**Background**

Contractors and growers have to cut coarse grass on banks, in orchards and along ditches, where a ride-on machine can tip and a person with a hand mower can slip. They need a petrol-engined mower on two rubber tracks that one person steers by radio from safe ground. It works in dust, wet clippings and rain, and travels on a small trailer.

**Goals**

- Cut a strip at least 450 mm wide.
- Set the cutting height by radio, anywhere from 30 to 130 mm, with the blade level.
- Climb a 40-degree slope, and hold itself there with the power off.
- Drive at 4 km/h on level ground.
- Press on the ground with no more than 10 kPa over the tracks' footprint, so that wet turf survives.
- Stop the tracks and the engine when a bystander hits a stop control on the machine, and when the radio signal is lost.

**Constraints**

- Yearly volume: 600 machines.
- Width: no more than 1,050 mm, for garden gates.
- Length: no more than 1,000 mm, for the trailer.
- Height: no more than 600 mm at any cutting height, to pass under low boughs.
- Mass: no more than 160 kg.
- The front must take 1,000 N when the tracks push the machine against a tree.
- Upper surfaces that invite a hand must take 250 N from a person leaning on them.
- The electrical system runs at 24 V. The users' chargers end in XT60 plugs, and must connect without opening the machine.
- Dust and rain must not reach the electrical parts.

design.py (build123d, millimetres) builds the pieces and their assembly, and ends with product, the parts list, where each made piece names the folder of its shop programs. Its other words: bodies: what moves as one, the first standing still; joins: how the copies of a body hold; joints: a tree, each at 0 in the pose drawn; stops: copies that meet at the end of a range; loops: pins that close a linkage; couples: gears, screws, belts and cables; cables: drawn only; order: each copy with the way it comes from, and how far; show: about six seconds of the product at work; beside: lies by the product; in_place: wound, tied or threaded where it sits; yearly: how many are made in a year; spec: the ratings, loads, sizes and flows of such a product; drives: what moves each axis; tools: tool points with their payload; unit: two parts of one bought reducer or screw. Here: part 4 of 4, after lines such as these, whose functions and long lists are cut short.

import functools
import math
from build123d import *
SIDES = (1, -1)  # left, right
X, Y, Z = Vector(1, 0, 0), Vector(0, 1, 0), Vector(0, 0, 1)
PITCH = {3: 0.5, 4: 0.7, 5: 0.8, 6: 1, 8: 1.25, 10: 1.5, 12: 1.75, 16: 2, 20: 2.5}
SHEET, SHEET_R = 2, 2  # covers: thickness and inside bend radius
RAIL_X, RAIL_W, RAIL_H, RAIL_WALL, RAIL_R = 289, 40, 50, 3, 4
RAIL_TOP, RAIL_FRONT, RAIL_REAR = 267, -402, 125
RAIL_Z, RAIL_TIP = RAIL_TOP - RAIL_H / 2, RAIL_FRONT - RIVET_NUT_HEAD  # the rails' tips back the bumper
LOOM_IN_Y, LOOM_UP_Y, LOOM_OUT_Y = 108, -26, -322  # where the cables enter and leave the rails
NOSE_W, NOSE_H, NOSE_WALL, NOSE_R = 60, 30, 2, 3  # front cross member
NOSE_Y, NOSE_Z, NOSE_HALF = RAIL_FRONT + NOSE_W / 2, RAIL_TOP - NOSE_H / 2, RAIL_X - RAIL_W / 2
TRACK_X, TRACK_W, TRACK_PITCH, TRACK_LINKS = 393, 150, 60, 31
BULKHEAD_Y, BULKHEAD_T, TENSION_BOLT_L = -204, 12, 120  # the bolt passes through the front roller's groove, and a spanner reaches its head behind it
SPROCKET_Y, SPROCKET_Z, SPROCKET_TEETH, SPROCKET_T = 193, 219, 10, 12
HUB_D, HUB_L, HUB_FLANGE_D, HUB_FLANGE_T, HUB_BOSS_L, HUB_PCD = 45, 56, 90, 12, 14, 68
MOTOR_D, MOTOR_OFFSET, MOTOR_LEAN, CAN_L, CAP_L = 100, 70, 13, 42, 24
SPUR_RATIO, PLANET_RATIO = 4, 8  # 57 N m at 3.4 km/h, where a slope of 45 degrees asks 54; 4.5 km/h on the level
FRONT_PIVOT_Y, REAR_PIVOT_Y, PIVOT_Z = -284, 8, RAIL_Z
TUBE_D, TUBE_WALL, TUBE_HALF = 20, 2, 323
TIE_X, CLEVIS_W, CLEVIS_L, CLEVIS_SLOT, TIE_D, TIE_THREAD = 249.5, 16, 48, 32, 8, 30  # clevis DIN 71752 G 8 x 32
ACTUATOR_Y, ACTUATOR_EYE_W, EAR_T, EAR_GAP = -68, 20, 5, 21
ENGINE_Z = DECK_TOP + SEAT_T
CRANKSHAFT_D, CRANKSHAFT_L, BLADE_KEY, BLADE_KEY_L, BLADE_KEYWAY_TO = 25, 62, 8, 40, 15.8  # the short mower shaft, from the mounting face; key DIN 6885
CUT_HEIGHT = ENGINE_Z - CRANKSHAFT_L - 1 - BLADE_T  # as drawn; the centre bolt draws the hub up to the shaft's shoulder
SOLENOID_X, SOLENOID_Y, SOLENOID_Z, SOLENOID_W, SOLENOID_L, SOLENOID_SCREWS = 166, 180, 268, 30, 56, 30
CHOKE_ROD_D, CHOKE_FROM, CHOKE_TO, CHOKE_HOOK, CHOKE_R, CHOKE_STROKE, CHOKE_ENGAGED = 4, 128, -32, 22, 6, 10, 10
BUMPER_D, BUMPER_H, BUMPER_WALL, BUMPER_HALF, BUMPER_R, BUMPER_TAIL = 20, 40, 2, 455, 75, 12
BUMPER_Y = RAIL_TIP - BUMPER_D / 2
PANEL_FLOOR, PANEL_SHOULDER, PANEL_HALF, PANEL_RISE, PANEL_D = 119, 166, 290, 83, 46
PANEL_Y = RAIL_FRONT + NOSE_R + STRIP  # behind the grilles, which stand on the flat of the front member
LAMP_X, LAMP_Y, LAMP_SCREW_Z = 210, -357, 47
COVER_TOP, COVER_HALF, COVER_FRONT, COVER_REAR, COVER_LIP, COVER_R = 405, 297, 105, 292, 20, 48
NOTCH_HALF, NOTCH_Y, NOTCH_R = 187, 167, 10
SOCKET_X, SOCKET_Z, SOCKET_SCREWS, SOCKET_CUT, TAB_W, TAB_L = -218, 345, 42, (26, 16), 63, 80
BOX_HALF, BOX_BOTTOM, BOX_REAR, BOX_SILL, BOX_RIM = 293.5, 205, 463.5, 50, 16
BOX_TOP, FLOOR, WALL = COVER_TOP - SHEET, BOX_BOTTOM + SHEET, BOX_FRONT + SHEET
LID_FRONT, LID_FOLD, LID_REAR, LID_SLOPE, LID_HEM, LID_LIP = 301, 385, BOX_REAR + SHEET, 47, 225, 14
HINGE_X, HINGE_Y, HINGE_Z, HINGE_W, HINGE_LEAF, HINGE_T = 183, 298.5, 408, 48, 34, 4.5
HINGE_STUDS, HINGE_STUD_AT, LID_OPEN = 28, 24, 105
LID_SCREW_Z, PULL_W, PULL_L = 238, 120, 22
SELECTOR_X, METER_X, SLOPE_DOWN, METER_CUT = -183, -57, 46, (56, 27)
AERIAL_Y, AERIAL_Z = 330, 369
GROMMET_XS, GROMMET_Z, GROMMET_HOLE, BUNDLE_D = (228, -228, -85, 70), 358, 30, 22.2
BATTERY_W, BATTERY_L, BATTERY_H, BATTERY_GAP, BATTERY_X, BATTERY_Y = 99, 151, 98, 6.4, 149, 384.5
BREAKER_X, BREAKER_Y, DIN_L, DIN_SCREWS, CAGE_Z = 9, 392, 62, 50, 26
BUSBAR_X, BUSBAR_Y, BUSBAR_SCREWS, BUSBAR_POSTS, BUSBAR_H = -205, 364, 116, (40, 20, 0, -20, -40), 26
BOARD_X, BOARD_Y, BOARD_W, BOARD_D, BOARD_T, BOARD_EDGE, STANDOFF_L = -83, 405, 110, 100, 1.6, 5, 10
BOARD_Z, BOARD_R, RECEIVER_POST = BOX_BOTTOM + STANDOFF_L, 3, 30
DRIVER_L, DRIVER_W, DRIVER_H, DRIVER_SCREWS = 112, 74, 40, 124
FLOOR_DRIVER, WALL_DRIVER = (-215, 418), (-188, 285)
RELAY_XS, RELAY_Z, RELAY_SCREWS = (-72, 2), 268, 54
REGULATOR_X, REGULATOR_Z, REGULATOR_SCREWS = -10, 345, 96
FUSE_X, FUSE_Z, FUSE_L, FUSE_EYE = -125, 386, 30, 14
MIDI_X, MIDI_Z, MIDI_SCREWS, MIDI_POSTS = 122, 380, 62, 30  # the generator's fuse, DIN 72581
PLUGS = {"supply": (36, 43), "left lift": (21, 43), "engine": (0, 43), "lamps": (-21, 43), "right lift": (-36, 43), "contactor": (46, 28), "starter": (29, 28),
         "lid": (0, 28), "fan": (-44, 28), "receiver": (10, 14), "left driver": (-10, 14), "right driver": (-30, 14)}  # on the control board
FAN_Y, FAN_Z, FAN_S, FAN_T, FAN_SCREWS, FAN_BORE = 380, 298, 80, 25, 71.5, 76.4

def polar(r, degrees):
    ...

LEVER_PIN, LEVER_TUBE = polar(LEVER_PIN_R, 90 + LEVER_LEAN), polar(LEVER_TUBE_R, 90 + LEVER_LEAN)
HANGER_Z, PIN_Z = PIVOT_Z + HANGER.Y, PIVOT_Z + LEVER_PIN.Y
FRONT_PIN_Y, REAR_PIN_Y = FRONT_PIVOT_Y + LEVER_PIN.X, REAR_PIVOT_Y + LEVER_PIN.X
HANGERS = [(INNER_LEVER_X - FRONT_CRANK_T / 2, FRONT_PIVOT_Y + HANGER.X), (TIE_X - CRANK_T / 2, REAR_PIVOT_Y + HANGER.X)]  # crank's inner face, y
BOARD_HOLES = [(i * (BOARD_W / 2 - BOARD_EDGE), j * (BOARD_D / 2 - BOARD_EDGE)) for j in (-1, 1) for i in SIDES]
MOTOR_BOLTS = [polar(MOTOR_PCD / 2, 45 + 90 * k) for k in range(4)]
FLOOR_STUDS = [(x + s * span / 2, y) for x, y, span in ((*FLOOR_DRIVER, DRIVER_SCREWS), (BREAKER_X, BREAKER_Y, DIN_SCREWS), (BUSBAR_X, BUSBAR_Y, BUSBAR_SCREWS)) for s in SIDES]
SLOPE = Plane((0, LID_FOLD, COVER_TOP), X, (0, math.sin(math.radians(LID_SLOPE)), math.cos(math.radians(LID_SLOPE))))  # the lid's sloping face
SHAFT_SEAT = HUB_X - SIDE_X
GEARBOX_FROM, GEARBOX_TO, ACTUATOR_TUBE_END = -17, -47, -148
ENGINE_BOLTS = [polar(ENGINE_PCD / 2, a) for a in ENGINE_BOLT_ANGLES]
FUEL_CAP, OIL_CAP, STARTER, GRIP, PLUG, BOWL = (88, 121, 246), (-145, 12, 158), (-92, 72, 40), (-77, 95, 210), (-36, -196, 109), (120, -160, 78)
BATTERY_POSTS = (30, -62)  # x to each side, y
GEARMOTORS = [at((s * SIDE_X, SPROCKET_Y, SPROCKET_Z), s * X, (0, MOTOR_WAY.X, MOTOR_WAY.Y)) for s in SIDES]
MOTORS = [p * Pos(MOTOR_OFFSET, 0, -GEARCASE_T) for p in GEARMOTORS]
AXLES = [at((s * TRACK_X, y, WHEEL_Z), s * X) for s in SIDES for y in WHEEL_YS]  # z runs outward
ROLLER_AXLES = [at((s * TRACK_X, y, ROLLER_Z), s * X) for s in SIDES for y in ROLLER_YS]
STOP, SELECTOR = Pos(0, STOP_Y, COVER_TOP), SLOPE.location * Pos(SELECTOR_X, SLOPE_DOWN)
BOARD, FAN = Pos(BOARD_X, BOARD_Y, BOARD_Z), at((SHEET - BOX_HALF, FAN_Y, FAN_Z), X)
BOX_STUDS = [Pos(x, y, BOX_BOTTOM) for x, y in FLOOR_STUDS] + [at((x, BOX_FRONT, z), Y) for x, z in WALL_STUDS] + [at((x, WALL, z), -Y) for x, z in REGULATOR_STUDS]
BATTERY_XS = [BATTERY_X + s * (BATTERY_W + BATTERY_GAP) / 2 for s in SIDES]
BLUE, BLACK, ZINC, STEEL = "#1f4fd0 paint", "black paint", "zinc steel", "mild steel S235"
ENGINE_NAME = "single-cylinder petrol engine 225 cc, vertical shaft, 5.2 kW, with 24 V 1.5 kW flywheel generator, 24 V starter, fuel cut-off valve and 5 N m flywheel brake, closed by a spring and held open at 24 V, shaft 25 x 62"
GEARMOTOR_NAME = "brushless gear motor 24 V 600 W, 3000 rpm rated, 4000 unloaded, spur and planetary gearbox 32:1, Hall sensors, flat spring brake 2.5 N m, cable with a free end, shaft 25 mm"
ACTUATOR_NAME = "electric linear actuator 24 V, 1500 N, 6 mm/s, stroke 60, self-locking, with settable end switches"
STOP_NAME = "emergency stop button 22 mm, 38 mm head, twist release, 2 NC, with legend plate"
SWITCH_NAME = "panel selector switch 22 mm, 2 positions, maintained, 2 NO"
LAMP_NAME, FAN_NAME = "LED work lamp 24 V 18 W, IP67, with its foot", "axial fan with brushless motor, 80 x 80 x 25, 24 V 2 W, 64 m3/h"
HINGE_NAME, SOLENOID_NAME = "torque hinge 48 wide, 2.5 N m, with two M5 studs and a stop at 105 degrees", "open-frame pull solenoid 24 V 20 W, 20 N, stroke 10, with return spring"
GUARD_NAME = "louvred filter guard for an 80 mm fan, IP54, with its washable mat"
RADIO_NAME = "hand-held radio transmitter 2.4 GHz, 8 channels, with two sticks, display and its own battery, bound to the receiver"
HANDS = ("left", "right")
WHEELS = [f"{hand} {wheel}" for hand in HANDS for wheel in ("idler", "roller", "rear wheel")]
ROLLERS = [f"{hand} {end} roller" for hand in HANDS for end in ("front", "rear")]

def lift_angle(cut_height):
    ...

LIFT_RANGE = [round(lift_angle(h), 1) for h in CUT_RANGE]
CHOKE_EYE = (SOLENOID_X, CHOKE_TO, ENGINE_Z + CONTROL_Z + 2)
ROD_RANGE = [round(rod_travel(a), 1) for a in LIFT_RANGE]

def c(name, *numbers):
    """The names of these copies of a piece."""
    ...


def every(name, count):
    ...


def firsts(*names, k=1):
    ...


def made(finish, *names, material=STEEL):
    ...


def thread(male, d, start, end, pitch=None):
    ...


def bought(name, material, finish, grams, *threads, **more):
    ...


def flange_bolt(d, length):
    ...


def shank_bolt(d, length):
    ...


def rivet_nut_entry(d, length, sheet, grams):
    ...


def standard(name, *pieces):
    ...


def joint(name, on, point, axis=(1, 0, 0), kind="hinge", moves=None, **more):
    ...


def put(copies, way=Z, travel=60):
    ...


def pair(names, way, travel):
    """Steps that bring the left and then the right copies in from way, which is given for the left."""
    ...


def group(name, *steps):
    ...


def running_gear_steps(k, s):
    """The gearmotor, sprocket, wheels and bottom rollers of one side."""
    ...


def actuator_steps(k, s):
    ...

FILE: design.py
def tie_rod_steps(k, s):
    out, front, rear = s * X, 2 * k - 1, 2 * k
    return [group(f"tie rod {k}", put(c("Tie rod", k)), put(c("Clevis locknut", front), -Y, 30), put(c("Clevis locknut", rear), Y, 30), put(c("Clevis", front), -Y, 20), put(c("Clevis", rear), Y, 20)),
            {"put": [f"@tie rod {k}"], "path": [[0, 0, 30], [0, 40, 0], [0, 0, 100]]}, put(c("Pin spacer", front, rear), -Y, 40),
            *[{"put": c(name, k), "path": [list(-travel * out), [0, 32, 0], [0, 0, 150]]} for name, travel in (("Lever pin washer", 10), ("Lever pin", 93))],
            put(c("Lever pin nut", k), out, 35), put(c("Clevis washer", front), out, 10), put(c("Clevis pin", k), out, 30), put(c("Clevis washer", rear), -out, 10), put(c("Split pin", k), Z, 20)]


ENGINE_PARTS = firsts("Engine block", "Generator stator", "Flywheel brake", "Engine cowl", "Engine shroud", "Fuel tank", "Fuel cap", "Starter grip", "Oil cap", "Starter motor", "Muffler", "Muffler guard",
                      "Valve cover", "Plug boot", "Air cleaner", "Carburettor", "Choke guide")
FRAME_WELDS = [("Front member-1", f"Rail {hand}-1") for hand in HANDS] + [
    weld for k, hand in zip((1, 2), HANDS) for weld in (
        *[(copy, f"Rail {hand}-1") for copy in c("Side plate", k) + c("Pivot sleeve", k, k + 2) + c("Actuator ear", 2 * k - 1, 2 * k)],
        *[(copy, "Rear member-1") for copy in firsts("Side plate", "Box post", k=k)],
        *[(f"Outrigger-{3 * k - i}", other) for i in range(3) for other in (f"Side plate-{k}", f"Track beam {hand}-1")],
        *[(copy, f"Track beam {hand}-1") for copy in c("Bulkhead", k) + c("Roller lug", *range(4 * k - 3, 4 * k + 1))])]
OTHER_WELDS = ([(copy, "Cross tube-1") for copy in every("Front crank", 2) + every("Outer lever", 2)] + [(copy, "Lamp panel-1") for copy in every("Lamp grille", 2)]
               + [(copy, "Deck pan-1") for copy in every("Deck side", 2) + every("Deck lug", 4) + firsts("Engine seat", "Solenoid plate")] + [(f"Box end {hand}-1", "Box body-1") for hand in HANDS]
               + [(copy, "Bumper-1") for copy in every("Bumper sleeve", 4)] + list(zip(every("Tension pad", 2), every("Tension fork", 2))))
PRESSED = ([(f"Pivot bush-{k}", f"Pivot sleeve-{(k + 1) // 2}") for k in range(1, 9)] + [(f"Wheel bearing outer ring-{k}", f"Wheel-{(k + 1) // 2}") for k in range(1, 13)]
           + [(f"Roller ball bearing outer ring-{k}", f"Bottom roller-{(k + 1) // 2}") for k in range(1, 9)]
           + [(copy, "Cross tube-1") for copy in every("Tube plug", 2)] + [(copy, "Deck pan-1") for copy in every("Flap stud", 10)] + list(zip(every("Hanger bush", 4), every("Deck lug", 4)))
           + [(copy, "Box body-1") for copy in every("Box stud", len(BOX_STUDS)) + every("Board standoff", 4) + every("Hinge clinch nut", 4) + firsts("Lid clinch nut", "Battery clinch nut")])
CRIMPED = ([(copy, "Front member-1") for copy in every("Bumper rivet nut", 4)] + [(f"Box rivet nut-{k}", f"Box post-{(k + 1) // 2}") for k in range(1, 5)]
           + list(zip(every("Stand rivet nut", 4), firsts("Rail left", "Rail right", "Rear member", "Rear member"))) + list(zip(every("Cover rivet nut", 4), every("Cover stand", 4))))
SNAPPED = ([(copy, "Front member-1") for copy in every("Conduit clip", 5)] + [(copy, "Box body-1") for copy in every("Grommet", 4)]
           + [(f"Rail grommet-{k}", f"Rail {hand}-1") for hand, numbers in zip(HANDS, ((1, 2, 5), (3, 4, 6))) for k in numbers] + [("Battery meter-1", "Lid-1"), ("Breaker-1", "DIN rail-1")])
SEALED = [(f"Lamp lens-{k}", f"Lamp body-{k}") for k in (1, 2)] + [(copy, "Lid-1") for copy in every("Lid seal", 2)]  # with silicone, by the lamps' maker; the tape sticks by itself
FLOOR_NUMBERS, WALL_NUMBERS = range(1, len(FLOOR_STUDS) + 1), range(len(FLOOR_STUDS) + 1, len(BOX_STUDS) - 1)  # of the box's studs and nuts; the last two hold the regulator
RADIO_PARTS = c("Transmitter") + every("Transmitter stick", 2) + every("Transmitter guard", 2)


def run(d, *corners, body="frame"):
    """The points of a cable that is laid through these corners, with bends of 3.5 diameters."""
    p = [Vector(q) for q in corners]
    ways = [(b - a).normalized() for a, b in zip(p, p[1:])]
    points = [(p[0], ways[0])]
    for corner, a, b in zip(p[1:], ways, ways[1:]):
        lead = 3.5 * d * math.tan(math.radians(a.get_angle(b)) / 2)
        points += [(corner - a * lead, a), (corner + b * lead, b)] if lead > 0.1 else [(corner, a)]
    points.append((p[-1], ways[-1]))
    return [[body, [round(v, 1) for v in q], [round(v, 3) for v in way]] for q, way in points]


def cable(d, colour, *corners, body="frame", then=None):
    """then: the body and the corners that it goes on to after a slack loop."""
    return {"d": d, "finish": f"{colour} rubber", "through": run(d, *corners, body=body) + (run(d, *then[1:], body=then[0]) if then else [])}


def riser(foot, z):
    """The first two corners of a cable that rises from a terminal."""
    return foot, (foot[0], foot[1], z)


def plug(name, z):
    return riser((BOARD_X + PLUGS[name][0], BOARD_Y + PLUGS[name][1], BOARD_Z + BOARD_T), z)


def through_rail(s, *box_corners):
    """From the box through a grommet and a frame rail to an actuator."""
    x, over = s * RAIL_X, RAIL_TOP - RAIL_WALL - 4.7
    return cable(6, "black", *box_corners, (s * 233.5, 250, 352.5), (s * 244, 205, 352.5), (s * 244, 120, 352.5), (s * 244, LOOM_IN_Y, RAIL_Z + 3), (x + s * 3, LOOM_IN_Y, RAIL_Z + 3),
                 (x + s * 3, 70, RAIL_Z + 3), (x, 30, over), (x, LOOM_UP_Y - 8, over), (x, LOOM_UP_Y - 8, PIN_Z + 50), (x, ACTUATOR_Y + GEARBOX_FROM + 10, PIN_Z + 50))


def slack_loop(d, colour, corners, x, y, end):
    """A lead that hangs across the machine from its last corner, and rises at x, y to a terminal on the engine; the loop lets the deck through its whole range."""
    last = corners[-1]
    return cable(d, colour, *corners, (last[0], last[1], LOOP_Z), then=("deck", (x, y, end[2] - 3.5 * d - 2), (x, y, end[2]), end))


def on_crankcase(x, z):
    return x, math.sqrt(84 ** 2 - x ** 2), z


POSTS = [(x + s * BATTERY_POSTS[0], BATTERY_Y + BATTERY_POSTS[1], FLOOR + BATTERY_H + 5) for x in BATTERY_XS for s in SIDES]  # minus, link, link, plus
CAGE, LOOP_Z = FLOOR + CAGE_Z, 258
PLUS, PLUS_IN, MINUS, MINUS_IN = [[(BREAKER_X + x, BREAKER_Y + s * y, CAGE) for y in (30, 63)] for x in (9, -9) for s in (-1, 1)]  # into each cage, and the bend before it
EARTHS = [(BUSBAR_X + x, BUSBAR_Y, FLOOR + BUSBAR_H) for x in BUSBAR_POSTS]
LUG_Z = FLOOR + BUSBAR_H - 7
STARTER_IN, STARTER_OUT, CONTACTOR_IN, CONTACTOR_OUT = [(x + s * 12, WALL + 24, RELAY_Z + 44) for x in RELAY_XS for s in SIDES]
DRIVER_TOP, DRIVER_FOOT, DRIVER_SIDE = WALL_DRIVER[1] + DRIVER_W / 2, WALL_DRIVER[1] - DRIVER_W / 2, FLOOR_DRIVER[1] - DRIVER_W / 2
MOTOR_LEADS = [[(s * 228, WALL + 6, 364), (s * 228, 242, 364), Vector(s * 231, *tuple(MOTORS[0].position)[1:]) + Vector(0, *tuple(polar(MOTOR_D / 2, 50))[:2])] for s in SIDES]
CONDUIT_Y = NOSE_Y + NOSE_W / 2 + 9
CONDUIT = [(LAMP_X + 35, LAMP_Y + 6, 325), (LAMP_X + 30, CONDUIT_Y + 3, 285), (LAMP_X - 5, CONDUIT_Y, NOSE_Z)]

# Supply rails
#   Battery: two 12 V 14 Ah batteries in series. The generator (1.5 kW, 3 x 6 mm2) floats them at 27.4 V through the regulator (55 A) and its own 70 A fuse, straight at their posts.
#   24 V main rail: behind the 63 A two-pole breaker, in leads of 10 mm2, one to each cage. Every load lies behind it, so opening it stops the tracks and the engine too. It feeds the contactor,
#     the starter (60 A) through its relay, and the board (10 A fuse); a charger feeds it through the yellow socket and a 15 A fuse. All returns meet on the busbar; the frame carries no current.
#   24 V drive rail: behind the 100 A contactor. Each driver (30 A, 55 A peak) has its own pair of leads.
#   5 V: the board's regulator, 0.3 A, for the microcontroller and the receiver.
# Loads and inputs
#   Left and right track motor, each with Hall sensors and spring brake (24 V 0.5 A): driver 1 and 2, an orange cable each (3 x 4 mm2 and 7 signal cores), whose plugs have flat contacts on the left and round ones on the right.
#   Drivers' speed, direction and enable: the board's driver plugs. Lift actuators (2 x 3 A): relays K1 and K2, a loom in each rail; end switches inside.
#   Lamps (1.5 A): K3, a lead in the right rail and the front conduit. Starter relay coil (0.35 A): Q6. Choke solenoid (0.8 A): K4, in the engine lead.
#   Contactor coil (0.35 A): through a 2 A fuse, the main switch, the stop button's first contact and Q7. The controller drops it on loss of signal, and after a stop keeps it open until the transmitter resets it.
#   Engine stop, two ways, both in the engine lead: the rest contact of K5 earths the ignition, and the carburettor's fuel valve (0.2 A) shuts unless the button's second contact and Q8 feed it, so a broken lead stops it too. The same feed holds the flywheel brake open (0.5 A).
#   Stop button, main switch and meter: the lid conduit. The button cuts the contactor and every relay coil. Fan (0.1 A): the board's fan plug.
#   Supply XT30U-F; lifts MSTB 2,5/2-ST-5,08 (the two sockets are in parallel); engine JST VHR-5N; lamps Mini-Fit 5557-02R; contactor Micro-Fit 43645-0200; starter Molex SL 50-57-9402;
#     lid MC 1,5/5-ST-3,81; fan, receiver and left driver JST XHP-2, -3 and -5; right driver JST PHR-5.
#   Each loom is packed into its grommet with sealing putty, which is not drawn
CABLES = [
    cable(6, "black", *riser(POSTS[1], 333), *riser(POSTS[2], 333)[::-1]),
    cable(6, "red", *riser(POSTS[3], 338), *riser(PLUS_IN[1], 300)[::-1], PLUS_IN[0]),
    cable(6, "black", *riser(POSTS[0], 341), (190, 360, 341), (45, 372, 341), *riser(MINUS_IN[1], 305)[::-1], MINUS_IN[0]),
    cable(6, "red", *PLUS, (39, 331.5, 255), (39, 331.5, 307), (CONTACTOR_IN[0] + 3, 331.5, 307)),
    cable(6, "black", *MINUS, (-110, 329, CAGE), (EARTHS[0][0] + 2, BUSBAR_Y - 1.5, LUG_Z)),
    cable(6, "red", *riser(CONTACTOR_IN, 335), *riser(STARTER_IN, 335)[::-1]),
    cable(6, "red", *riser(CONTACTOR_OUT, 344), (-85, 346, 344), *riser((-160, 335, DRIVER_TOP), 344)[::-1]),
    cable(6, "red", (CONTACTOR_OUT[0] - 2, 333.5, 307), (-40, 360, 307), *riser((-180, 393, FLOOR + DRIVER_H - 4), 307)[::-1]),
    cable(6, "black", (EARTHS[2][0], BUSBAR_Y - 2.5, LUG_Z), *riser((EARTHS[2][0], 335, DRIVER_FOOT), LUG_Z)[::-1]),
    cable(6, "black", (EARTHS[3][0], BUSBAR_Y + 2.5, LUG_Z), (EARTHS[3][0], DRIVER_SIDE, LUG_Z)),
    cable(10, "orange", *riser((-142, 322, DRIVER_TOP), 368), (-50, 378, 364), (228, 378, 364), *MOTOR_LEADS[0]),
    cable(10, "orange", *riser((-228, 403, FLOOR + DRIVER_H - 4), 364), *MOTOR_LEADS[1]),
    through_rail(1, *plug("left lift", 312), (-50, 392, 325), (60, 392, 350), (233.5, 392, 352.5)),
    through_rail(-1, *plug("right lift", 300), (-233.5, 375, 300), (-233.5, 375, 352.5)),
    cable(4, "black", *plug("lamps", 292), (-226, 366, 292), (-228, 366, 349), (-228, WALL + 6, 349), (-228, 265, 349), (-251, 215, 344), (-251, 125, 344), (-251, LOOM_IN_Y + 5, RAIL_Z + 4), (-RAIL_X, LOOM_IN_Y + 5, RAIL_Z - 6),
          (-RAIL_X, 70, RAIL_Z - 6), (-RAIL_X, 35, 224.5), (-RAIL_X - 8, -295, 224.5), (-RAIL_X - 8, LOOM_OUT_Y, RAIL_Z), (-222, LOOM_OUT_Y, RAIL_Z), (-222, LOOM_OUT_Y, 303), (-LAMP_X - 24, LAMP_Y + 6, 303)),
    cable(10, "black", *CONDUIT, *[(-x, y, z) for x, y, z in CONDUIT[::-1]]),
    cable(3.5, "red", (SOCKET_X - 3.5, COVER_FRONT + 22, SOCKET_Z), (SOCKET_X - 3.5, 210, SOCKET_Z), (-222.5, 260, 352), (-222.5, 335, 352), (-165, WALL + 11, FUSE_Z), (FUSE_X - FUSE_L / 2, WALL + 11, FUSE_Z)),
    cable(3.5, "red", (FUSE_X + FUSE_L / 2, WALL + 11, FUSE_Z), (STARTER_IN[0], WALL + 11, FUSE_Z), *riser(STARTER_IN, 345)[::-1]),
    cable(3.5, "black", (SOCKET_X + 3.5, COVER_FRONT + 22, SOCKET_Z), (SOCKET_X + 3.5, 210, SOCKET_Z), (-220, 260, 356), (-220, 354, 356), *riser(EARTHS[4], 290)[::-1]),
    cable(6, "red", (REGULATOR_X + 37.5, 278, 362), (GROMMET_XS[3], 278, 362), (GROMMET_XS[3], WALL + 23, 362), (MIDI_X - MIDI_POSTS / 2 - 2.5, WALL + 23, MIDI_Z)),
    cable(6, "red", (MIDI_X + MIDI_POSTS / 2, WALL + 23, MIDI_Z - 2.5), (MIDI_X + MIDI_POSTS / 2, WALL + 23, 355), (POSTS[3][0] + 4, POSTS[3][1] + 2, POSTS[3][2])),
    cable(6, "black", (REGULATOR_X + 37.5, 278, 353), (GROMMET_XS[3], 278, 353), (GROMMET_XS[3], 342, 353), (190, 342, 338), (POSTS[0][0] - 4, POSTS[0][1] + 2, POSTS[0][2])),
    slack_loop(6, "red", [*riser(STARTER_OUT, 351), (-84, 246, 351), (125, 246, 340)], STARTER[0], 232, (STARTER[0], STARTER[1] + 40, ENGINE_Z + STARTER[2] + 60)),
    slack_loop(6, "black", [*riser(EARTHS[1], 352), (-78.5, 355, 361), (-78.5, 238, 361), (-178, 222, 350)], 38, 195, on_crankcase(38, 260)),
    slack_loop(5, "black", [*plug("engine", 318), (-93, 385, 335), (-93, 340, 355), (-93, 256, 355), (-192, 230, 342)], 24, 203, on_crankcase(24, 260)),
    slack_loop(10, "black", [(REGULATOR_X - 40, 297, 325), (-100, 297, 325), (-164, 214, 325)], 54, 187, on_crankcase(54, 270)),
    cable(3, "black", (40, 70, 195), (60, 120, 195), (SOLENOID_X, 232, 195), (SOLENOID_X, 232, SOLENOID_Z), (SOLENOID_X, SOLENOID_Y + SOLENOID_L / 2, SOLENOID_Z), body="deck"),
    cable(3, "black", (78, -20, 195), (BOWL[0], -40, 195), (BOWL[0], BOWL[1] + 10, 195), body="deck"),
    cable(3.5, "red", *plug("supply", 300), (-10, 380, 300), (CONTACTOR_IN[0] - 1.5, 334, 305)),
    cable(3.5, "black", *plug("supply", 278), *riser(EARTHS[0], 285)[::-1]),
    cable(3, "blue", *plug("contactor", 280), (-24, 365, 280), (RELAY_XS[1], 364, 265), (RELAY_XS[1], WALL + 41, 265)),
    cable(3, "blue", *plug("starter", 290), (RELAY_XS[0], 370, 290), (RELAY_XS[0], WALL + 42, 290)),
    cable(7, "black", *plug("lid", 322), (-10, 400, 345), (40, 392, 380), (70, 392, 380), then=("lid", (70, 334, 378), (10, 334, 378))),
    cable(4, "black", (-10, 358, 378), (-40, 358, 378), (METER_X, 380, 341), SLOPE.from_local_coords((METER_X, SLOPE_DOWN, -16)), body="lid"),
    cable(4, "black", (-10, 350, 385), (-100, 350, 385), (-140, 388, 358), SLOPE.from_local_coords((SELECTOR_X + 10, SLOPE_DOWN, -32)), body="lid"),
    cable(2.5, "black", *plug("fan", 275), (SHEET - BOX_HALF + FAN_T, FAN_Y + 37, 275)),
    cable(4, "grey", *plug("left driver", 281), (-134, 375, 281), (-134, WALL + DRIVER_H - 4, 281)),
    cable(4, "grey", *plug("right driver", 266), *riser((-165, 413, FLOOR + DRIVER_H - 4), 266)[::-1]),
    cable(3, "grey", *plug("receiver", 260), (BOARD_X + PLUGS["receiver"][0], BOARD_Y + BOARD_HOLES[0][1] + 40, 260)),
    cable(2.5, "black", *riser((-120, 362, BOARD_Z + BOARD_T + RECEIVER_POST + 24), 305), (-250, 356, 312), (-256, AERIAL_Y, AERIAL_Z), (12 - BOX_HALF, AERIAL_Y, AERIAL_Z)),
]

product = {
    "name": "Remote control crawler mower",
    "yearly": 600,
    "pieces": {
        **made(BLUE, "Rail left", "Rail right", "Front member", "Rear member", "Box post", "Side plate", "Outrigger", "Track beam left", "Track beam right", "Bulkhead", "Roller lug", "Pivot sleeve", "Actuator ear",
               "Lamp panel", "Lamp grille", "Rear cover", "Box body", "Box end left", "Box end right", "Lid"),
        **made(BLACK, "Front crank", "Outer lever", "Cross tube", "Rear crank", "Deck pan", "Deck side", "Engine seat", "Deck lug", "Solenoid plate", "Bumper", "Bumper sleeve", "Cover stand", "Battery clamp", "Track shoe"),
        **made(ZINC, "Bearing spacer", "Axle spacer", "Idler spacer", "Roller sleeve", "Roller spacer", "Tension fork", "Tension pad", "Pin spacer", "Crank spacer", "Tie rod", "Flap strip", "Choke rod", "Rod adapter", "Shoe spacer"),
        **made(ZINC, "Sprocket hub", "Blade hub", "Front journal", "Rear journal", "Hanger journal", material="steel C45"),
        **made(BLACK, "Sprocket", material="wear steel 450 HB"),
        **made(BLACK, "Blade", material="alloy steel 42CrMo4"),
        **made("black plastic", "Wheel", "Bottom roller", material="PA6-GF30"),
        **made("black rubber", "Flap", "Rear flap", material="rubber"),
        **made("green", "Control board", material="FR4"),
        "Track": bought("rubber track 150 x 60 x 31, with steel links and cords", "rubber", "#3a3b3d rubber", 10700),
        **{f"Wheel bearing {ring} ring": bought("BEARING 6204-2RS", "bearing steel", "steel", grams) for ring, grams in (("inner", 36), ("outer", 70))},
        **{f"Roller ball bearing {ring} ring": bought("BEARING 6201-2RS", "bearing steel", "steel", grams) for ring, grams in (("inner", 12), ("outer", 25))},
        "Gearcase": bought(GEARMOTOR_NAME, "aluminium", "aluminium", 1200, *[thread(False, 8, p, p - 18 * Z) for p in MOTOR_BOLTS]),
        "Output bearing": bought(GEARMOTOR_NAME, "bearing steel", "steel", 120),
        "Output seal": bought(GEARMOTOR_NAME, "rubber NBR", "black rubber", 12),
        "Output shaft": bought(GEARMOTOR_NAME, "hardened steel", "steel", 900, thread(False, 10, (0, 0, SHAFT_SEAT + HUB_L - 1), (0, 0, SHAFT_SEAT + HUB_L - 27))),
        "Reducer wheel": bought(GEARMOTOR_NAME, "hardened steel", "steel", 660),
        "Motor stator": bought(GEARMOTOR_NAME, "electrical steel and copper", BLACK, 1300),
        "Motor rotor": bought(GEARMOTOR_NAME, "steel and magnets", "steel", 680),
        "Motor brake": bought(GEARMOTOR_NAME, "steel and copper", "blackened steel", 600),
        "Motor cap": bought(GEARMOTOR_NAME, "aluminium", "aluminium", 200),
        "Drive key": bought("parallel key DIN6885 A 8 x 7 x 50, steel C45", "steel C45", "steel", 21),
        "Blade key": bought("parallel key DIN6885 A 8 x 7 x 40, steel C45", "steel C45", "steel", 17),
        "Pivot bush": bought("flanged composite bush 16 x 18 x 12, flange 24", "mild steel strip with sintered bronze and PTFE lining", "tin-plated steel", 6.3),
        "Hanger bush": bought("flanged composite bush 15 x 17 x 9, flange 23", "mild steel strip with sintered bronze and PTFE lining", "tin-plated steel", 4.8),
        "Hub washer": bought("extra large washer ISO7094 M10, 11 x 34 x 3, zinc steel", "zinc steel", ZINC, 19),
        "Clevis": bought("clevis DIN 71752 G 8 x 32, M8, zinc plated", "steel", ZINC, 54, thread(False, 8, (0, 0, CLEVIS_L), (0, 0, CLEVIS_SLOT))),
        "Clevis pin": bought("clevis pin ISO2341 B 8 x 25, 2 mm cross hole, zinc-plated", "free-cutting steel", ZINC, 13.3),
        "Split pin": bought("opened split pin ISO1234 2 x 16, in 8 mm pin, zinc-plated steel", "mild steel", ZINC, 0.4, flexible=True),
        "Tube plug": bought("tube end plug or cap, plug for tube dia. 20 x 1-2", "polyethylene", "black plastic", 1.5),
        "Rail grommet": bought("push-in rubber grommet with a tapered lip, hole 22, bore 18, panel 3", "rubber", "black rubber", 1.2, flexible=True),
        "Actuator housing": bought(ACTUATOR_NAME, "aluminium and zinc", "aluminium", 450),
        "Actuator motor": bought(ACTUATOR_NAME, "steel", "#c9c7bb paint", 520),
        "Actuator rod": bought(ACTUATOR_NAME, "stainless steel", "chrome", 160),
        "Engine block": bought(ENGINE_NAME, "aluminium", "#55585a paint", 7400, *[thread(False, 10, p, p + 18 * Z) for p in ENGINE_BOLTS]),
        "Crankshaft": bought(ENGINE_NAME, "forged steel", "steel", 3200, thread(False, 10, (0, 0, -CRANKSHAFT_L), (0, 0, 34 - CRANKSHAFT_L))),
        "Generator stator": bought(ENGINE_NAME, "electrical steel and copper", "copper", 2000),
        "Flywheel": bought(ENGINE_NAME, "cast iron and magnets", "cast iron", 2400),
        "Flywheel brake": bought(ENGINE_NAME, "steel and copper", ZINC, 250),
        "Engine cowl": bought(ENGINE_NAME, "PP", "black plastic", 1100),
        "Engine shroud": bought(ENGINE_NAME, "PP", "#3c3e42 plastic", 420),
        "Fuel tank": bought(ENGINE_NAME, "HDPE", "black plastic", 1200),
        "Fuel cap": bought(ENGINE_NAME, "HDPE", "#3c3e42 plastic", 45),
        "Starter grip": bought(ENGINE_NAME, "PP", "#2c2d30 plastic", 35),
        "Oil cap": bought(ENGINE_NAME, "PA6", "#f5b21c plastic", 25),
        "Starter motor": bought(ENGINE_NAME, "steel and copper", BLACK, 1100),
        "Muffler": bought(ENGINE_NAME, "steel", BLACK, 900),
        "Muffler guard": bought(ENGINE_NAME, "steel", "#2c2d30 paint", 380),
        "Valve cover": bought(ENGINE_NAME, "steel", ZINC, 180),
        "Plug boot": bought(ENGINE_NAME, "rubber", "black rubber", 25),
        "Air cleaner": bought(ENGINE_NAME, "PP", "#2c2d30 plastic", 650),
        "Carburettor": bought(ENGINE_NAME, "steel and copper", ZINC, 140),
        "Choke guide": bought(ENGINE_NAME, "steel", ZINC, 110),
        "Choke slide": bought(ENGINE_NAME, "steel", ZINC, 15),
        "Choke solenoid": bought(SOLENOID_NAME, "steel and copper", ZINC, 190, *[thread(False, 4, (SOLENOID_W / 2, s * SOLENOID_SCREWS / 2, 0), (SOLENOID_W / 2 - 3, s * SOLENOID_SCREWS / 2, 0)) for s in SIDES]),
        "Solenoid plunger": bought(SOLENOID_NAME, "steel", ZINC, 50, thread(False, 4, (0, CHOKE_FROM - SOLENOID_Y - CHOKE_ENGAGED, 0), (0, CHOKE_FROM - SOLENOID_Y + 3, 0))),
        "Lamp body": bought(LAMP_NAME, "aluminium", BLACK, 210, thread(False, 6, (0, 6, LAMP_SCREW_Z), (0, -6, LAMP_SCREW_Z))),
        "Lamp lens": bought(LAMP_NAME, "PC", "clear", 15),
        "Lamp bracket": bought(LAMP_NAME, "stainless steel", "stainless steel", 62),
        "Lamp screw": bought(LAMP_NAME, "stainless steel", "stainless steel", 6.5, thread(True, 6, (0, 0, 0), (0, 0, -12))),
        "Conduit clip": bought("push-mount cable tie for 12 mm conduit, 6 mm hole", "PA6", "black plastic", 1, flexible=True),
        "Charging socket": bought("XT60 panel socket 24 V 30 A with a sprung cap", "PA6", "#f5b21c plastic", 16),
        "Grommet": bought("push-in rubber grommet with a tapered lip, hole 30, bore 24, panel 2", "rubber", "black rubber", 4.2, flexible=True),
        "Hinge box leaf": bought(HINGE_NAME, "zinc die-cast", BLACK, 55),
        "Hinge lid leaf": bought(HINGE_NAME, "zinc die-cast", BLACK, 55, *[thread(True, 5, (x, HINGE_STUD_AT + 6, COVER_TOP - HINGE_Z), (x, HINGE_STUD_AT + 6, COVER_TOP - HINGE_Z - 10)) for x in (-HINGE_STUDS / 2, HINGE_STUDS / 2)]),
        "Stop label": bought(STOP_NAME, "PVC", "#f2d21c plastic", 3),
        "Stop body": bought(STOP_NAME, "PA6", "chrome", 14, thread(True, 22, (0, 0, -9.5), (0, 0, -0.5), 1.5)),
        "Stop button": bought(STOP_NAME, "PA6", "#e0202c plastic", 14),
        "Stop nut": bought(STOP_NAME, "PA6", "grey plastic", 3, thread(False, 22, (0, 0, 0), (0, 0, -5), 1.5)),
        "Stop contacts": bought(STOP_NAME, "PA6", "grey plastic", 28),
        "Switch body": bought(SWITCH_NAME, "PA6", "chrome", 12, thread(True, 22, (0, 0, -9.5), (0, 0, -0.5), 1.5)),
        "Switch knob": bought(SWITCH_NAME, "PA6", "black plastic", 7),
        "Switch nut": bought(SWITCH_NAME, "PA6", "grey plastic", 3, thread(False, 22, (0, 0, 0), (0, 0, -5), 1.5)),
        "Switch contacts": bought(SWITCH_NAME, "PA6", "grey plastic", 28),
        "Battery meter": bought("snap-in LCD battery meter 24 V, IP65 with its own gasket, cut-out 56 x 27", "ABS", "black plastic", 22),
        "Aerial": bought("stub aerial 2.4 GHz, M10 stud", "ABS", "#2c2d30 plastic", 20, thread(True, 10, (0, 0, 0), (0, 0, -12))),
        "Battery": bought("sealed lead-acid battery 12 V 14 Ah, 151 x 99 x 98", "ABS and lead", "black plastic", 4300),
        "DIN rail": bought("top-hat rail 35 x 7.5, EN 60715, 62 long", "steel", ZINC, 22),
        "Breaker": bought("DC circuit breaker, 2 poles, 63 A, for a 35 mm rail", "PA6", "white plastic", 230),
        "Motor driver": bought("brushless motor driver 24 V, 30 A, 55 A peak, with Hall inputs and brake output, free lead ends", "aluminium", BLACK, 420),
        "Starter relay": bought("starter relay 24 V 100 A, 8 W coil, stud terminals", "steel and copper", ZINC, 260),
        "Contactor": bought("DC contactor 24 V 100 A, 8 W coil, stud terminals", "steel and copper", ZINC, 280),
        "Regulator": bought("three-phase MOSFET rectifier-regulator 27.4 V 55 A", "aluminium", "aluminium", 380),
        "Charging fuse": bought("blade fuse holder with cap and screw eye, with a 15 A 32 V fuse", "PA6", "black plastic", 14),
        "Generator fuse": bought("MIDI fuse holder with M5 studs, with a 70 A 32 V fuse", "PA6", "black plastic", 32),
        "Busbar": bought("busbar 150 A, five M5 studs on an insulating base", "PA6 and brass", "black plastic", 70),
        "Lid seal": bought("self-adhesive EPDM foam tape 10 x 3", "foam", "black foam", 1),
        "Cable tie": bought("black UV-stable nylon tie for a loom of 22, 4.8 wide, 220 N", "PA66", "black plastic", 1.45),
        "Transmitter": bought(RADIO_NAME, "ABS", "#19b5a5 plastic", 620),
        "Transmitter stick": bought(RADIO_NAME, "PA6", "black plastic", 20),
        "Transmitter guard": bought(RADIO_NAME, "aluminium", BLACK, 22),
        "Receiver": bought("radio receiver 2.4 GHz, 8 channels, i-BUS, 5 V, with failsafe", "ABS", "black plastic", 60),
        "Fan frame": bought(FAN_NAME, "PBT", "black plastic", 44),
        "Fan rotor": bought(FAN_NAME, "PBT", "dark grey plastic", 30),
        "Fan guard": bought(GUARD_NAME, "ABS", "black plastic", 38),
        "Filter mat": bought(GUARD_NAME, "open-cell foam", "grey foam", 1),
        "Receiver post": bought("hexagon standoff M3 x 30, male and female, brass", "brass", "brass", 6, thread(True, 3, (0, 0, 0), (0, 0, -6)), thread(False, 3, (0, 0, RECEIVER_POST), (0, 0, RECEIVER_POST - 8))),
        **{name: rivet_nut_entry(*size) for name, size in {"Bumper rivet nut": (8, 16.5, "0.5-3", 6.7), "Box rivet nut": (8, 16.5, "0.5-3", 6.7),
                                                           "Stand rivet nut": (6, 14, "0.5-3", 4.3), "Cover rivet nut": (6, 16.5, "3-5.5", 4.7)}.items()},

        **{name: flange_bolt(*size) for name, size in {
            "Gearmotor bolt": (8, 20), "Sprocket bolt": (8, 25), "Shoe bolt": (8, 100), "Hub bolt": (10, 25), "Blade bolt": (8, 20), "Centre bolt": (10, 30), "Crank bolt": (10, 40), "Engine bolt": (10, 25), "Bumper bolt": (8, 40), "Panel bolt": (10, 20),
            "Hanger screw": (8, 25), "Rear hanger screw": (8, 35), "Stand bolt": (6, 20), "Cover screw": (6, 20), "Box bolt": (8, 20), "Lid screw": (6, 10)}.items()},
        **{name: shank_bolt(*size) for name, size in {"Axle bolt": (20, 120), "Roller bolt": (12, 120), "Pivot bolt": (12, 80), "Lever pin": (8, 90), "Actuator pin": (8, 45), "Battery bolt": (6, 110), "Adapter bolt": (6, 35)}.items()},
        **standard(f"ISO4017 M12x{TENSION_BOLT_L}", "Tension bolt"), **standard("ISO4017 M8x16", "Lamp bolt"),
        **standard("ISO7040 M20", "Axle nut"), **standard("ISO7040 M12", "Pivot nut", "Roller nut"), **standard("ISO7040 M10", "Panel nut"),
        **standard("ISO7040 M8", "Lever pin nut", "Actuator pin nut", "Hanger nut", "Lamp nut"), **standard("ISO7040 M5", "Flap nut", "Hinge lid nut"),
        **standard("ISO10511 M4", "Fan nut", "Box nut"), **standard("ISO4032 M4", "Choke locknut"), **standard("ISO10511 M3", "Socket nut"),
        **standard("ISO4032 M12", "Tension locknut"), **standard("ISO4032 M8", "Clevis locknut"), **standard("ISO7040 M6", "Adapter nut"), **standard("ISO4035 M10", "Aerial nut"),
        **standard("ISO7089 M8", "Lever pin washer", "Clevis washer"), **standard("ISO7045 M5x10", "Hinge screw"), **standard("CLINCH M5", "Hinge clinch nut"),
        **standard("ISO7045 M4x8", "Solenoid screw"), **standard("ISO7045 M4x35", "Fan screw"), **standard("ISO7045 M4x10", "Vent screw"), **standard("ISO7045 M3x10", "Socket screw"),
        **standard("ISO7045 M3x8", "Receiver screw"), **standard("ISO7045 M3x6", "Board screw"), **standard("STUD M4x10", "Box stud"), **standard("ORING 47x1.5", "Bearing O-ring"),
        **standard("STUD M5x18", "Flap stud"), **standard("CLINCH M6", "Lid clinch nut", "Battery clinch nut"), **standard("STANDOFF M3x10", "Board standoff"), **standard("ORING 32x1.5", "Roller O-ring"),
    },
    "bodies": {
        "frame": ["Rail left-1"],
        "lever": c("Cross tube") + every("Tube plug", 2) + every("Pin spacer", 4) + every("Hanger journal", 2) + every("Hanger screw", 2)
        + [copy for name in ("Front crank", "Outer lever", "Front journal", "Pivot bolt", "Pivot nut", "Lever pin", "Lever pin washer", "Lever pin nut") for copy in every(name, 2)],
        "deck": ENGINE_PARTS + firsts("Deck pan", "Engine seat", "Flap", "Rear flap", "Solenoid plate", "Choke solenoid")
        + [copy for name, count in (("Deck side", 2), ("Deck lug", 4), ("Hanger bush", 4), ("Flap strip", 2), ("Flap stud", 10), ("Flap nut", 10), ("Engine bolt", 3), ("Solenoid screw", 2)) for copy in every(name, count)],
        "choke": firsts("Solenoid plunger", "Choke rod", "Choke locknut"), "choke slide": c("Choke slide"),
        "blade": firsts("Blade", "Blade hub", "Blade key", "Centre bolt", "Crankshaft", "Flywheel") + every("Blade bolt", 2),
        **{body: copies for k, hand in zip((1, 2), HANDS) for body, copies in {
            f"{hand} sprocket": firsts("Sprocket", "Sprocket hub", "Output shaft", "Drive key", "Hub washer", "Hub bolt", k=k) + c("Sprocket bolt", *range(4 * k - 3, 4 * k + 1)),
            f"{hand} reducer": c("Reducer wheel", k), f"{hand} rotor": c("Motor rotor", k),
            f"{hand} rear crank": firsts("Rear crank", "Rear journal", "Crank spacer", "Crank bolt", "Rear hanger screw", "Hanger nut", k=k) + c("Hanger journal", k + 2),
            f"{hand} tie rod": c("Tie rod", k) + c("Clevis", 2 * k - 1, 2 * k) + c("Clevis locknut", 2 * k - 1, 2 * k) + c("Clevis washer", 2 * k - 1, 2 * k) + firsts("Clevis pin", "Split pin", k=k),
            f"{hand} actuator": firsts("Actuator housing", "Actuator motor", k=k),
            f"{hand} rod": firsts("Actuator rod", "Rod adapter", "Adapter bolt", "Adapter nut", k=k)}.items()},
        **{name: c("Wheel", n) + c("Wheel bearing outer ring", 2 * n - 1, 2 * n) + c("Bearing O-ring", 2 * n - 1, 2 * n) for n, name in enumerate(WHEELS, 1)},
        **{name: c("Bottom roller", n) + c("Roller ball bearing outer ring", 2 * n - 1, 2 * n) + c("Roller O-ring", 2 * n - 1, 2 * n) for n, name in enumerate(ROLLERS, 1)},
        "lid": firsts("Lid", "Stop label", "Stop body", "Stop nut", "Stop contacts", "Switch body", "Switch nut", "Switch contacts", "Battery meter") + every("Lid seal", 2) + every("Hinge lid leaf", 2) + every("Hinge lid nut", 4),
        "lid screw": c("Lid screw"), "stop button": c("Stop button"), "switch knob": c("Switch knob"), "fan": c("Fan rotor"),
    },
    "joins": [[a, b, how] for how, pairs in (("weld", FRAME_WELDS + OTHER_WELDS), ("press", PRESSED), ("crimp", CRIMPED), ("snap", SNAPPED), ("glue", SEALED)) for a, b in pairs],  # MAG welds; small screws without a lock nut or patch take threadlocker
    "joints": [
        joint("lift", "frame", (0, FRONT_PIVOT_Y, PIVOT_Z), moves="lever", range=LIFT_RANGE, holds_by=["Actuator rod-1", "Actuator housing-1"]),  # both lead screws hold it
        joint("deck", "lever", (0, HANGERS[0][1], HANGER_Z)),
        joint("blade", "deck", (0, 0, CUT_HEIGHT), (0, 0, -1)),
        joint("choke", "deck", (SOLENOID_X, SOLENOID_Y, SOLENOID_Z), (0, 1, 0), "slide", range=[0, CHOKE_STROKE]),
        joint("choke slide", "deck", CHOKE_EYE, (0, 1, 0), "slide", range=[0, CHOKE_STROKE]),
        *[j for i, (hand, s) in enumerate(zip(HANDS, SIDES)) for j in (
            joint(f"{hand} sprocket", "frame", (s * TRACK_X, SPROCKET_Y, SPROCKET_Z)),
            joint(f"{hand} reducer", "frame", GEARMOTORS[i].position),
            joint(f"{hand} rotor", "frame", MOTORS[i].position),
            joint(f"{hand} rear crank", "frame", (s * RAIL_X, REAR_PIVOT_Y, PIVOT_Z)),
            joint(f"{hand} tie rod", "lever", (s * TIE_X, FRONT_PIN_Y, PIN_Z)),
            joint(f"{hand} actuator", "frame", (s * RAIL_X, ACTUATOR_Y, PIN_Z)),
            joint(f"{hand} rod", f"{hand} actuator", (s * RAIL_X, ACTUATOR_Y + ACTUATOR_TUBE_END, PIN_Z), (0, -1, 0), "slide", range=ROD_RANGE))],  # the end switches are set to this range
        *[joint(name, "frame", p.position) for name, p in zip(WHEELS, AXLES)],  # with its bolt slackened an idler also slides, 10 forward and 25 back
        *[joint(name, "frame", p.position) for name, p in zip(ROLLERS, ROLLER_AXLES)],
        joint("lid screw", "frame", (0, LID_REAR, LID_SCREW_Z), (0, 1, 0), "screw", pitch=PITCH[6], range=[0, 3960], comes_out=True),
        joint("lid", "frame", (0, HINGE_Y, HINGE_Z), range=[0, LID_OPEN], after={"lid screw": 3960}, holds_by=["Hinge lid leaf-1", "Hinge box leaf-1"]),
        joint("stop button", "lid", STOP.position, (0, 0, -1), "slide", range=[0, 5], holds_by=["Stop button-1", "Stop body-1"]),  # it latches, and a twist frees it
        joint("switch knob", "lid", SELECTOR.position, SLOPE.z_dir, range=[-90, 0], holds_by=["Switch knob-1", "Switch body-1"]),
        joint("fan", "frame", FAN.position),
    ],
    "stops": [{"joint": "lid", "at": 0, "between": ["Lid-1", "Box body-1"]}, {"joint": "lid", "at": LID_OPEN, "between": ["Hinge lid leaf-1", "Hinge box leaf-1"]},
              {"joint": "stop button", "at": 5, "between": ["Stop button-1", "Stop body-1"]},
              *[{"joint": "choke slide", "at": end, "between": ["Choke slide-1", "Choke guide-1"]} for end in (0, CHOKE_STROKE)]],
    "loops": [{"between": bodies, "at": list(point), "axis": [1, 0, 0]} for hand, s in zip(HANDS, SIDES) for bodies, point in (
        (["deck", f"{hand} rear crank"], (s * TIE_X, HANGERS[1][1], HANGER_Z)),
        ([f"{hand} tie rod", f"{hand} rear crank"], (s * TIE_X, REAR_PIN_Y, PIN_Z)),
        ([f"{hand} rod", "lever"], (s * RAIL_X, FRONT_PIN_Y, PIN_Z)))] + [{"between": ["choke slide", "choke"], "at": list(CHOKE_EYE), "axis": [0, 0, 1]}],
    "couples": [{"follows": f"{hand} {fast}", "drive": f"{hand} {slow}", "ratio": ratio, "between": firsts(*gears, k=k), "unit": True} for k, hand in zip((1, 2), HANDS)
                for fast, slow, ratio, gears in (("reducer", "sprocket", PLANET_RATIO, ("Reducer wheel", "Output shaft")), ("rotor", "reducer", -SPUR_RATIO, ("Motor rotor", "Reducer wheel")))]
    + [{"follows": name, "drive": f"{HANDS[n // 3]} sprocket", "between": [f"Wheel-{n + 1}", f"Sprocket-{n // 3 + 1}"], "belt": f"Track-{n // 3 + 1}"} for n, name in enumerate(WHEELS)]
    + [{"follows": name, "drive": f"{HANDS[n // 2]} sprocket", "between": [f"Bottom roller-{n + 1}", f"Sprocket-{n // 2 + 1}"], "belt": f"Track-{n // 2 + 1}"} for n, name in enumerate(ROLLERS)],
    "drives": [
        *[{"joint": f"{hand} sprocket", "by": firsts("Motor stator", "Motor rotor", k=k), "rated": 57, "peak": 100, "speed": 750, "brake": True} for k, hand in zip((1, 2), HANDS)],
        *[{"joint": f"{hand} rod", "by": firsts("Actuator housing", "Actuator rod", k=k), "rated": 1500, "peak": 1800, "speed": 6, "brake": True}
          for k, hand in zip((1, 2), HANDS)],
        {"joint": "blade", "by": ["Engine block-1", "Crankshaft-1"], "rated": 13, "peak": 14, "speed": 18000},  # less what the generator takes, 5 N m at most
        {"joint": "choke", "by": ["Choke solenoid-1", "Solenoid plunger-1"], "rated": 20, "peak": 20, "speed": 100},  # it only pulls, and its own spring returns it
        {"joint": "fan", "by": ["Fan frame-1", "Fan rotor-1"], "rated": 0.005, "peak": 0.01, "speed": 18000},
    ],
    "tools": [{"on": "Blade-1", "at": [0, 0, CUT_HEIGHT], "payload_kg": 0}],
    "cables": CABLES,
    "beside": RADIO_PARTS,
    "order": [
        put(c("Rail left")), put(c("Front member"), -X), put(c("Rail right"), -X), *pair("Side plate", -Z, 60), put(c("Rear member"), Y), put(every("Box post", 2), Y),
        put(c("Pivot sleeve", 1, 3), X), put(c("Pivot sleeve", 2, 4), -X), put(every("Actuator ear", 4)), put(c("Outrigger", 1, 2, 3), X), put(c("Outrigger", 4, 5, 6), -X),
        *[step for k, hand, s in zip((1, 2), HANDS, SIDES) for step in (
            group(f"{hand} beam", put(c(f"Track beam {hand}")), put(c("Bulkhead", k), -Z, 90), put(c("Roller lug", 4 * k - 3, 4 * k - 1), -s * X, 20), put(c("Roller lug", 4 * k - 2, 4 * k), s * X, 20)),
            put([f"@{hand} beam"], s * X))],
        put(c("Pivot bush", 1, 4, 5, 8), X, 15), put(c("Pivot bush", 2, 3, 6, 7), -X, 15),
        put(every("Bumper rivet nut", 4), -Y, 20), put(every("Box rivet nut", 4), Y, 20), put(every("Stand rivet nut", 4), Z, 20), put(every("Conduit clip", 5), Y, 15),
        *[put(c("Rail grommet", k), way, 10) for k, way in enumerate((-X, -X, X, X, Z, Z), 1)],
        *pair("Lamp body, Lamp lens, Lamp bracket, Lamp screw", Z, 60), put(every("Lamp bolt", 2), -Z, 50), put(every("Lamp nut", 2), Z, 14),
        *running_gear_steps(1, 1), *running_gear_steps(2, -1),
        *pair("Front journal, Rear journal", X, 50), *actuator_steps(1, 1), *actuator_steps(2, -1),
        group("lever", put(c("Cross tube")), *pair("Front crank", X, 70), *pair("Outer lever", X, 20), *pair("Tube plug", X, 15)), {"put": ["@lever"], "path": [[0, 0, 75], [0, -130, 0], [0, 0, 150]]}, *pair("Pivot bolt", X, 85), *pair("Pivot nut", -X, 30),
        group("deck", put(c("Deck pan")), *pair("Deck side", X, 20), put(c("Engine seat")), put(every("Deck lug", 4)), put(c("Solenoid plate")), put(every("Flap stud", 10), -Y, 20),
              put(firsts("Flap", "Rear flap"), Y, 20), put(every("Flap strip", 2), Y, 20), put(every("Flap nut", 10), Y, 15),
              *[put(c(name, k, k + 2), s * X, 20) for name in ("Hanger bush", "Hanger journal") for k, s in zip((1, 2), SIDES)],
              put(ENGINE_PARTS + firsts("Crankshaft", "Flywheel", "Choke slide"), Z, 150), put(every("Engine bolt", 3), -Z, 30), put(c("Blade key"), X, 10), put(c("Blade hub"), -Z, 40),
              put(c("Blade"), -Z), put(c("Centre bolt") + every("Blade bolt", 2), -Z, 35),
              group("choke", put(c("Choke rod")), put(c("Choke locknut"), Y, 15), put(firsts("Choke solenoid", "Solenoid plunger"), Y, 15)), put(["@choke"]), put(every("Solenoid screw", 2), X, 12),
              *pair("Rear crank", Z, 40), *pair("Rear hanger screw", -X, 36), *pair("Hanger nut", X, 15)),
        put(["@deck"], -Z, 320), *pair("Hanger screw", -X, 28), *pair("Crank spacer", Z, 40), *pair("Crank bolt", -X, 45),
        *tie_rod_steps(1, 1), *tie_rod_steps(2, -1),
        group("box", put(c("Box body")), put(c("Box end left"), X), put(c("Box end right"), -X), put(every("Board standoff", 4) + c("Battery clinch nut"), -Z, 15), put(c("Lid clinch nut"), -Y, 15),
              put(c("Box stud", *FLOOR_NUMBERS), -Z, 15), put(c("Box stud", *WALL_NUMBERS), -Y, 15), put(every("Box stud", len(BOX_STUDS))[-2:] + every("Hinge clinch nut", 4), Y, 20),
              *[put([copy], -Y, 15) for copy in every("Grommet", 4)], put(c("Regulator"), -Y), put(every("Box nut", len(BOX_STUDS))[-2:], -Y, 15),
              {"put": firsts("Motor driver", "Starter relay", "Contactor", "Charging fuse", "Generator fuse"), "path": [[0, 20, 0], [0, 0, 170]]}, put(c("Box nut", *WALL_NUMBERS), Y, 15),
              put(c("Motor driver", 2) + firsts("DIN rail", "Busbar"), Z, 200), put(c("Box nut", *FLOOR_NUMBERS), Z, 15), put(c("Breaker"), Z, 200),
              put(c("Control board"), Z, 200), put(every("Board screw", 2) + every("Receiver post", 2), Z, 15), put(c("Receiver"), Z, 160), put(every("Receiver screw", 2), Z, 15)),
        put(["@box"], Y), put(every("Box bolt", 4), Y, 25), put(firsts("Fan frame", "Fan rotor"), Z, 150), put(c("Aerial"), -X, 15), put(c("Aerial nut"), X, 15),
        put(firsts("Fan guard", "Filter mat"), -X, 15), put(every("Fan screw", 4), -X, 45), put(every("Fan nut", 4), X, 15),
        put(firsts("Fan guard", "Filter mat", k=2), X, 15), put(every("Vent screw", 4), X, 20), put(c("Fan nut", 5, 6, 7, 8), -X, 15),
        {"put": every("Battery", 2), "path": [[0, 0, 55], [0, 160, 0]]}, put(c("Battery clamp"), Z, 110), put(c("Battery bolt"), Z, 115),
        {"put": every("Cable tie", 3), "in_place": "tied"},  # round the looms behind their grommets, to take a pull off the terminals
        group("lid", put(c("Lid")), put(every("Lid seal", 2), -Z, 30), put(c("Stop label")), put(firsts("Stop body", "Stop button")), put(firsts("Stop nut", "Stop contacts"), -Z, 20),
              put(firsts("Switch body", "Switch knob"), SLOPE.z_dir), put(firsts("Switch nut", "Switch contacts"), -SLOPE.z_dir, 20), put(c("Battery meter"), SLOPE.z_dir),
              put(every("Hinge lid leaf", 2) + every("Hinge box leaf", 2)), put(every("Hinge lid nut", 4), -Z, 15)),
        put(["@lid"], Z, 200), put(every("Hinge screw", 4), -Y, 15), put(c("Lid screw"), Y, 15),
        group("stands", put(every("Cover stand", 4)), put(every("Cover rivet nut", 4), Z, 20)), put(["@stands"]), put(every("Stand bolt", 4), Z, 22),
        group("cover", put(c("Rear cover")), put(c("Charging socket"), -Y, 30), put(every("Socket screw", 2), -Y, 15), put(every("Socket nut", 2), Y, 10)), put(["@cover"], Z, 100), put(every("Cover screw", 4), Z, 22),
        group("lamp panel", put(c("Lamp panel")), put(every("Lamp grille", 2), -Y)), put(["@lamp panel"], Z, 100), put(every("Panel bolt", 2)), put(every("Panel nut", 2), -Z, 40),
        {"put": every("Track", 2), "in_place": "wound"},  # endless: levered on from the side with the idlers drawn back, then tensioned
        put(every("Shoe spacer", 4)), put(every("Track shoe", 2)), put(c("Shoe bolt", 1, 2), X, 105), put(c("Shoe bolt", 3, 4), -X, 105),
        group("bumper", put(c("Bumper")), put(every("Bumper sleeve", 4), -Y, 25)), put(["@bumper"], -Y, 100), put(every("Bumper bolt", 4), -Y, 45),
        put(RADIO_PARTS),
    ],
    "show": [
        {"move": {"choke": CHOKE_STROKE, "blade": 1080, "fan": 1080}, "light": True, "seconds": 1, "steady": True},
        {"move": {"choke": 0, "lift": round(lift_angle(70), 1), "blade": 2160}, "seconds": 1},
        {"move": {"left sprocket": 360, "right sprocket": 360, "blade": 4320}, "seconds": 2, "steady": True},
        {"move": {"left sprocket": 540, "right sprocket": 180, "blade": 5400}, "seconds": 1, "steady": True},
        {"move": {"lift": LIFT_RANGE[1], "blade": 6840}, "seconds": 1.5},
        {"move": {"lift": 0, "blade": 7920}, "seconds": 1},
    ],
    "spec": {"size": [930, 900, None], "grams": 147000, "volts": 24, "hot": {"Muffler-1": 350},
             "loads": [{"on": "Bumper-1", "newtons": 1000, "way": [0, 1, 0], "at": [0, BUMPER_Y - BUMPER_D / 2, NOSE_Z]},  # the tracks push it against a tree
                       *[{"on": copy, "newtons": 250, "way": [0, 0, -1], "at": point} for copy, point in (  # a leaning hand
                           ("Rear cover-1", [0, (NOTCH_Y + COVER_REAR) / 2, COVER_TOP]), ("Lamp panel-1", [LAMP_X, PANEL_Y + PANEL_D / 2, RAIL_TOP + PANEL_RISE]),
                           ("Cross tube-1", [0, FRONT_PIVOT_Y + LEVER_TUBE.X, PIVOT_Z + LEVER_TUBE.Y + TUBE_D / 2]))],
                       *[{"joint": f"{hand} sprocket", "newton_metres": 100} for hand in HANDS],  # the motors' peak; the spring brakes give 80 when they close
                       {"joint": "blade", "newton_metres": 14}]},
}
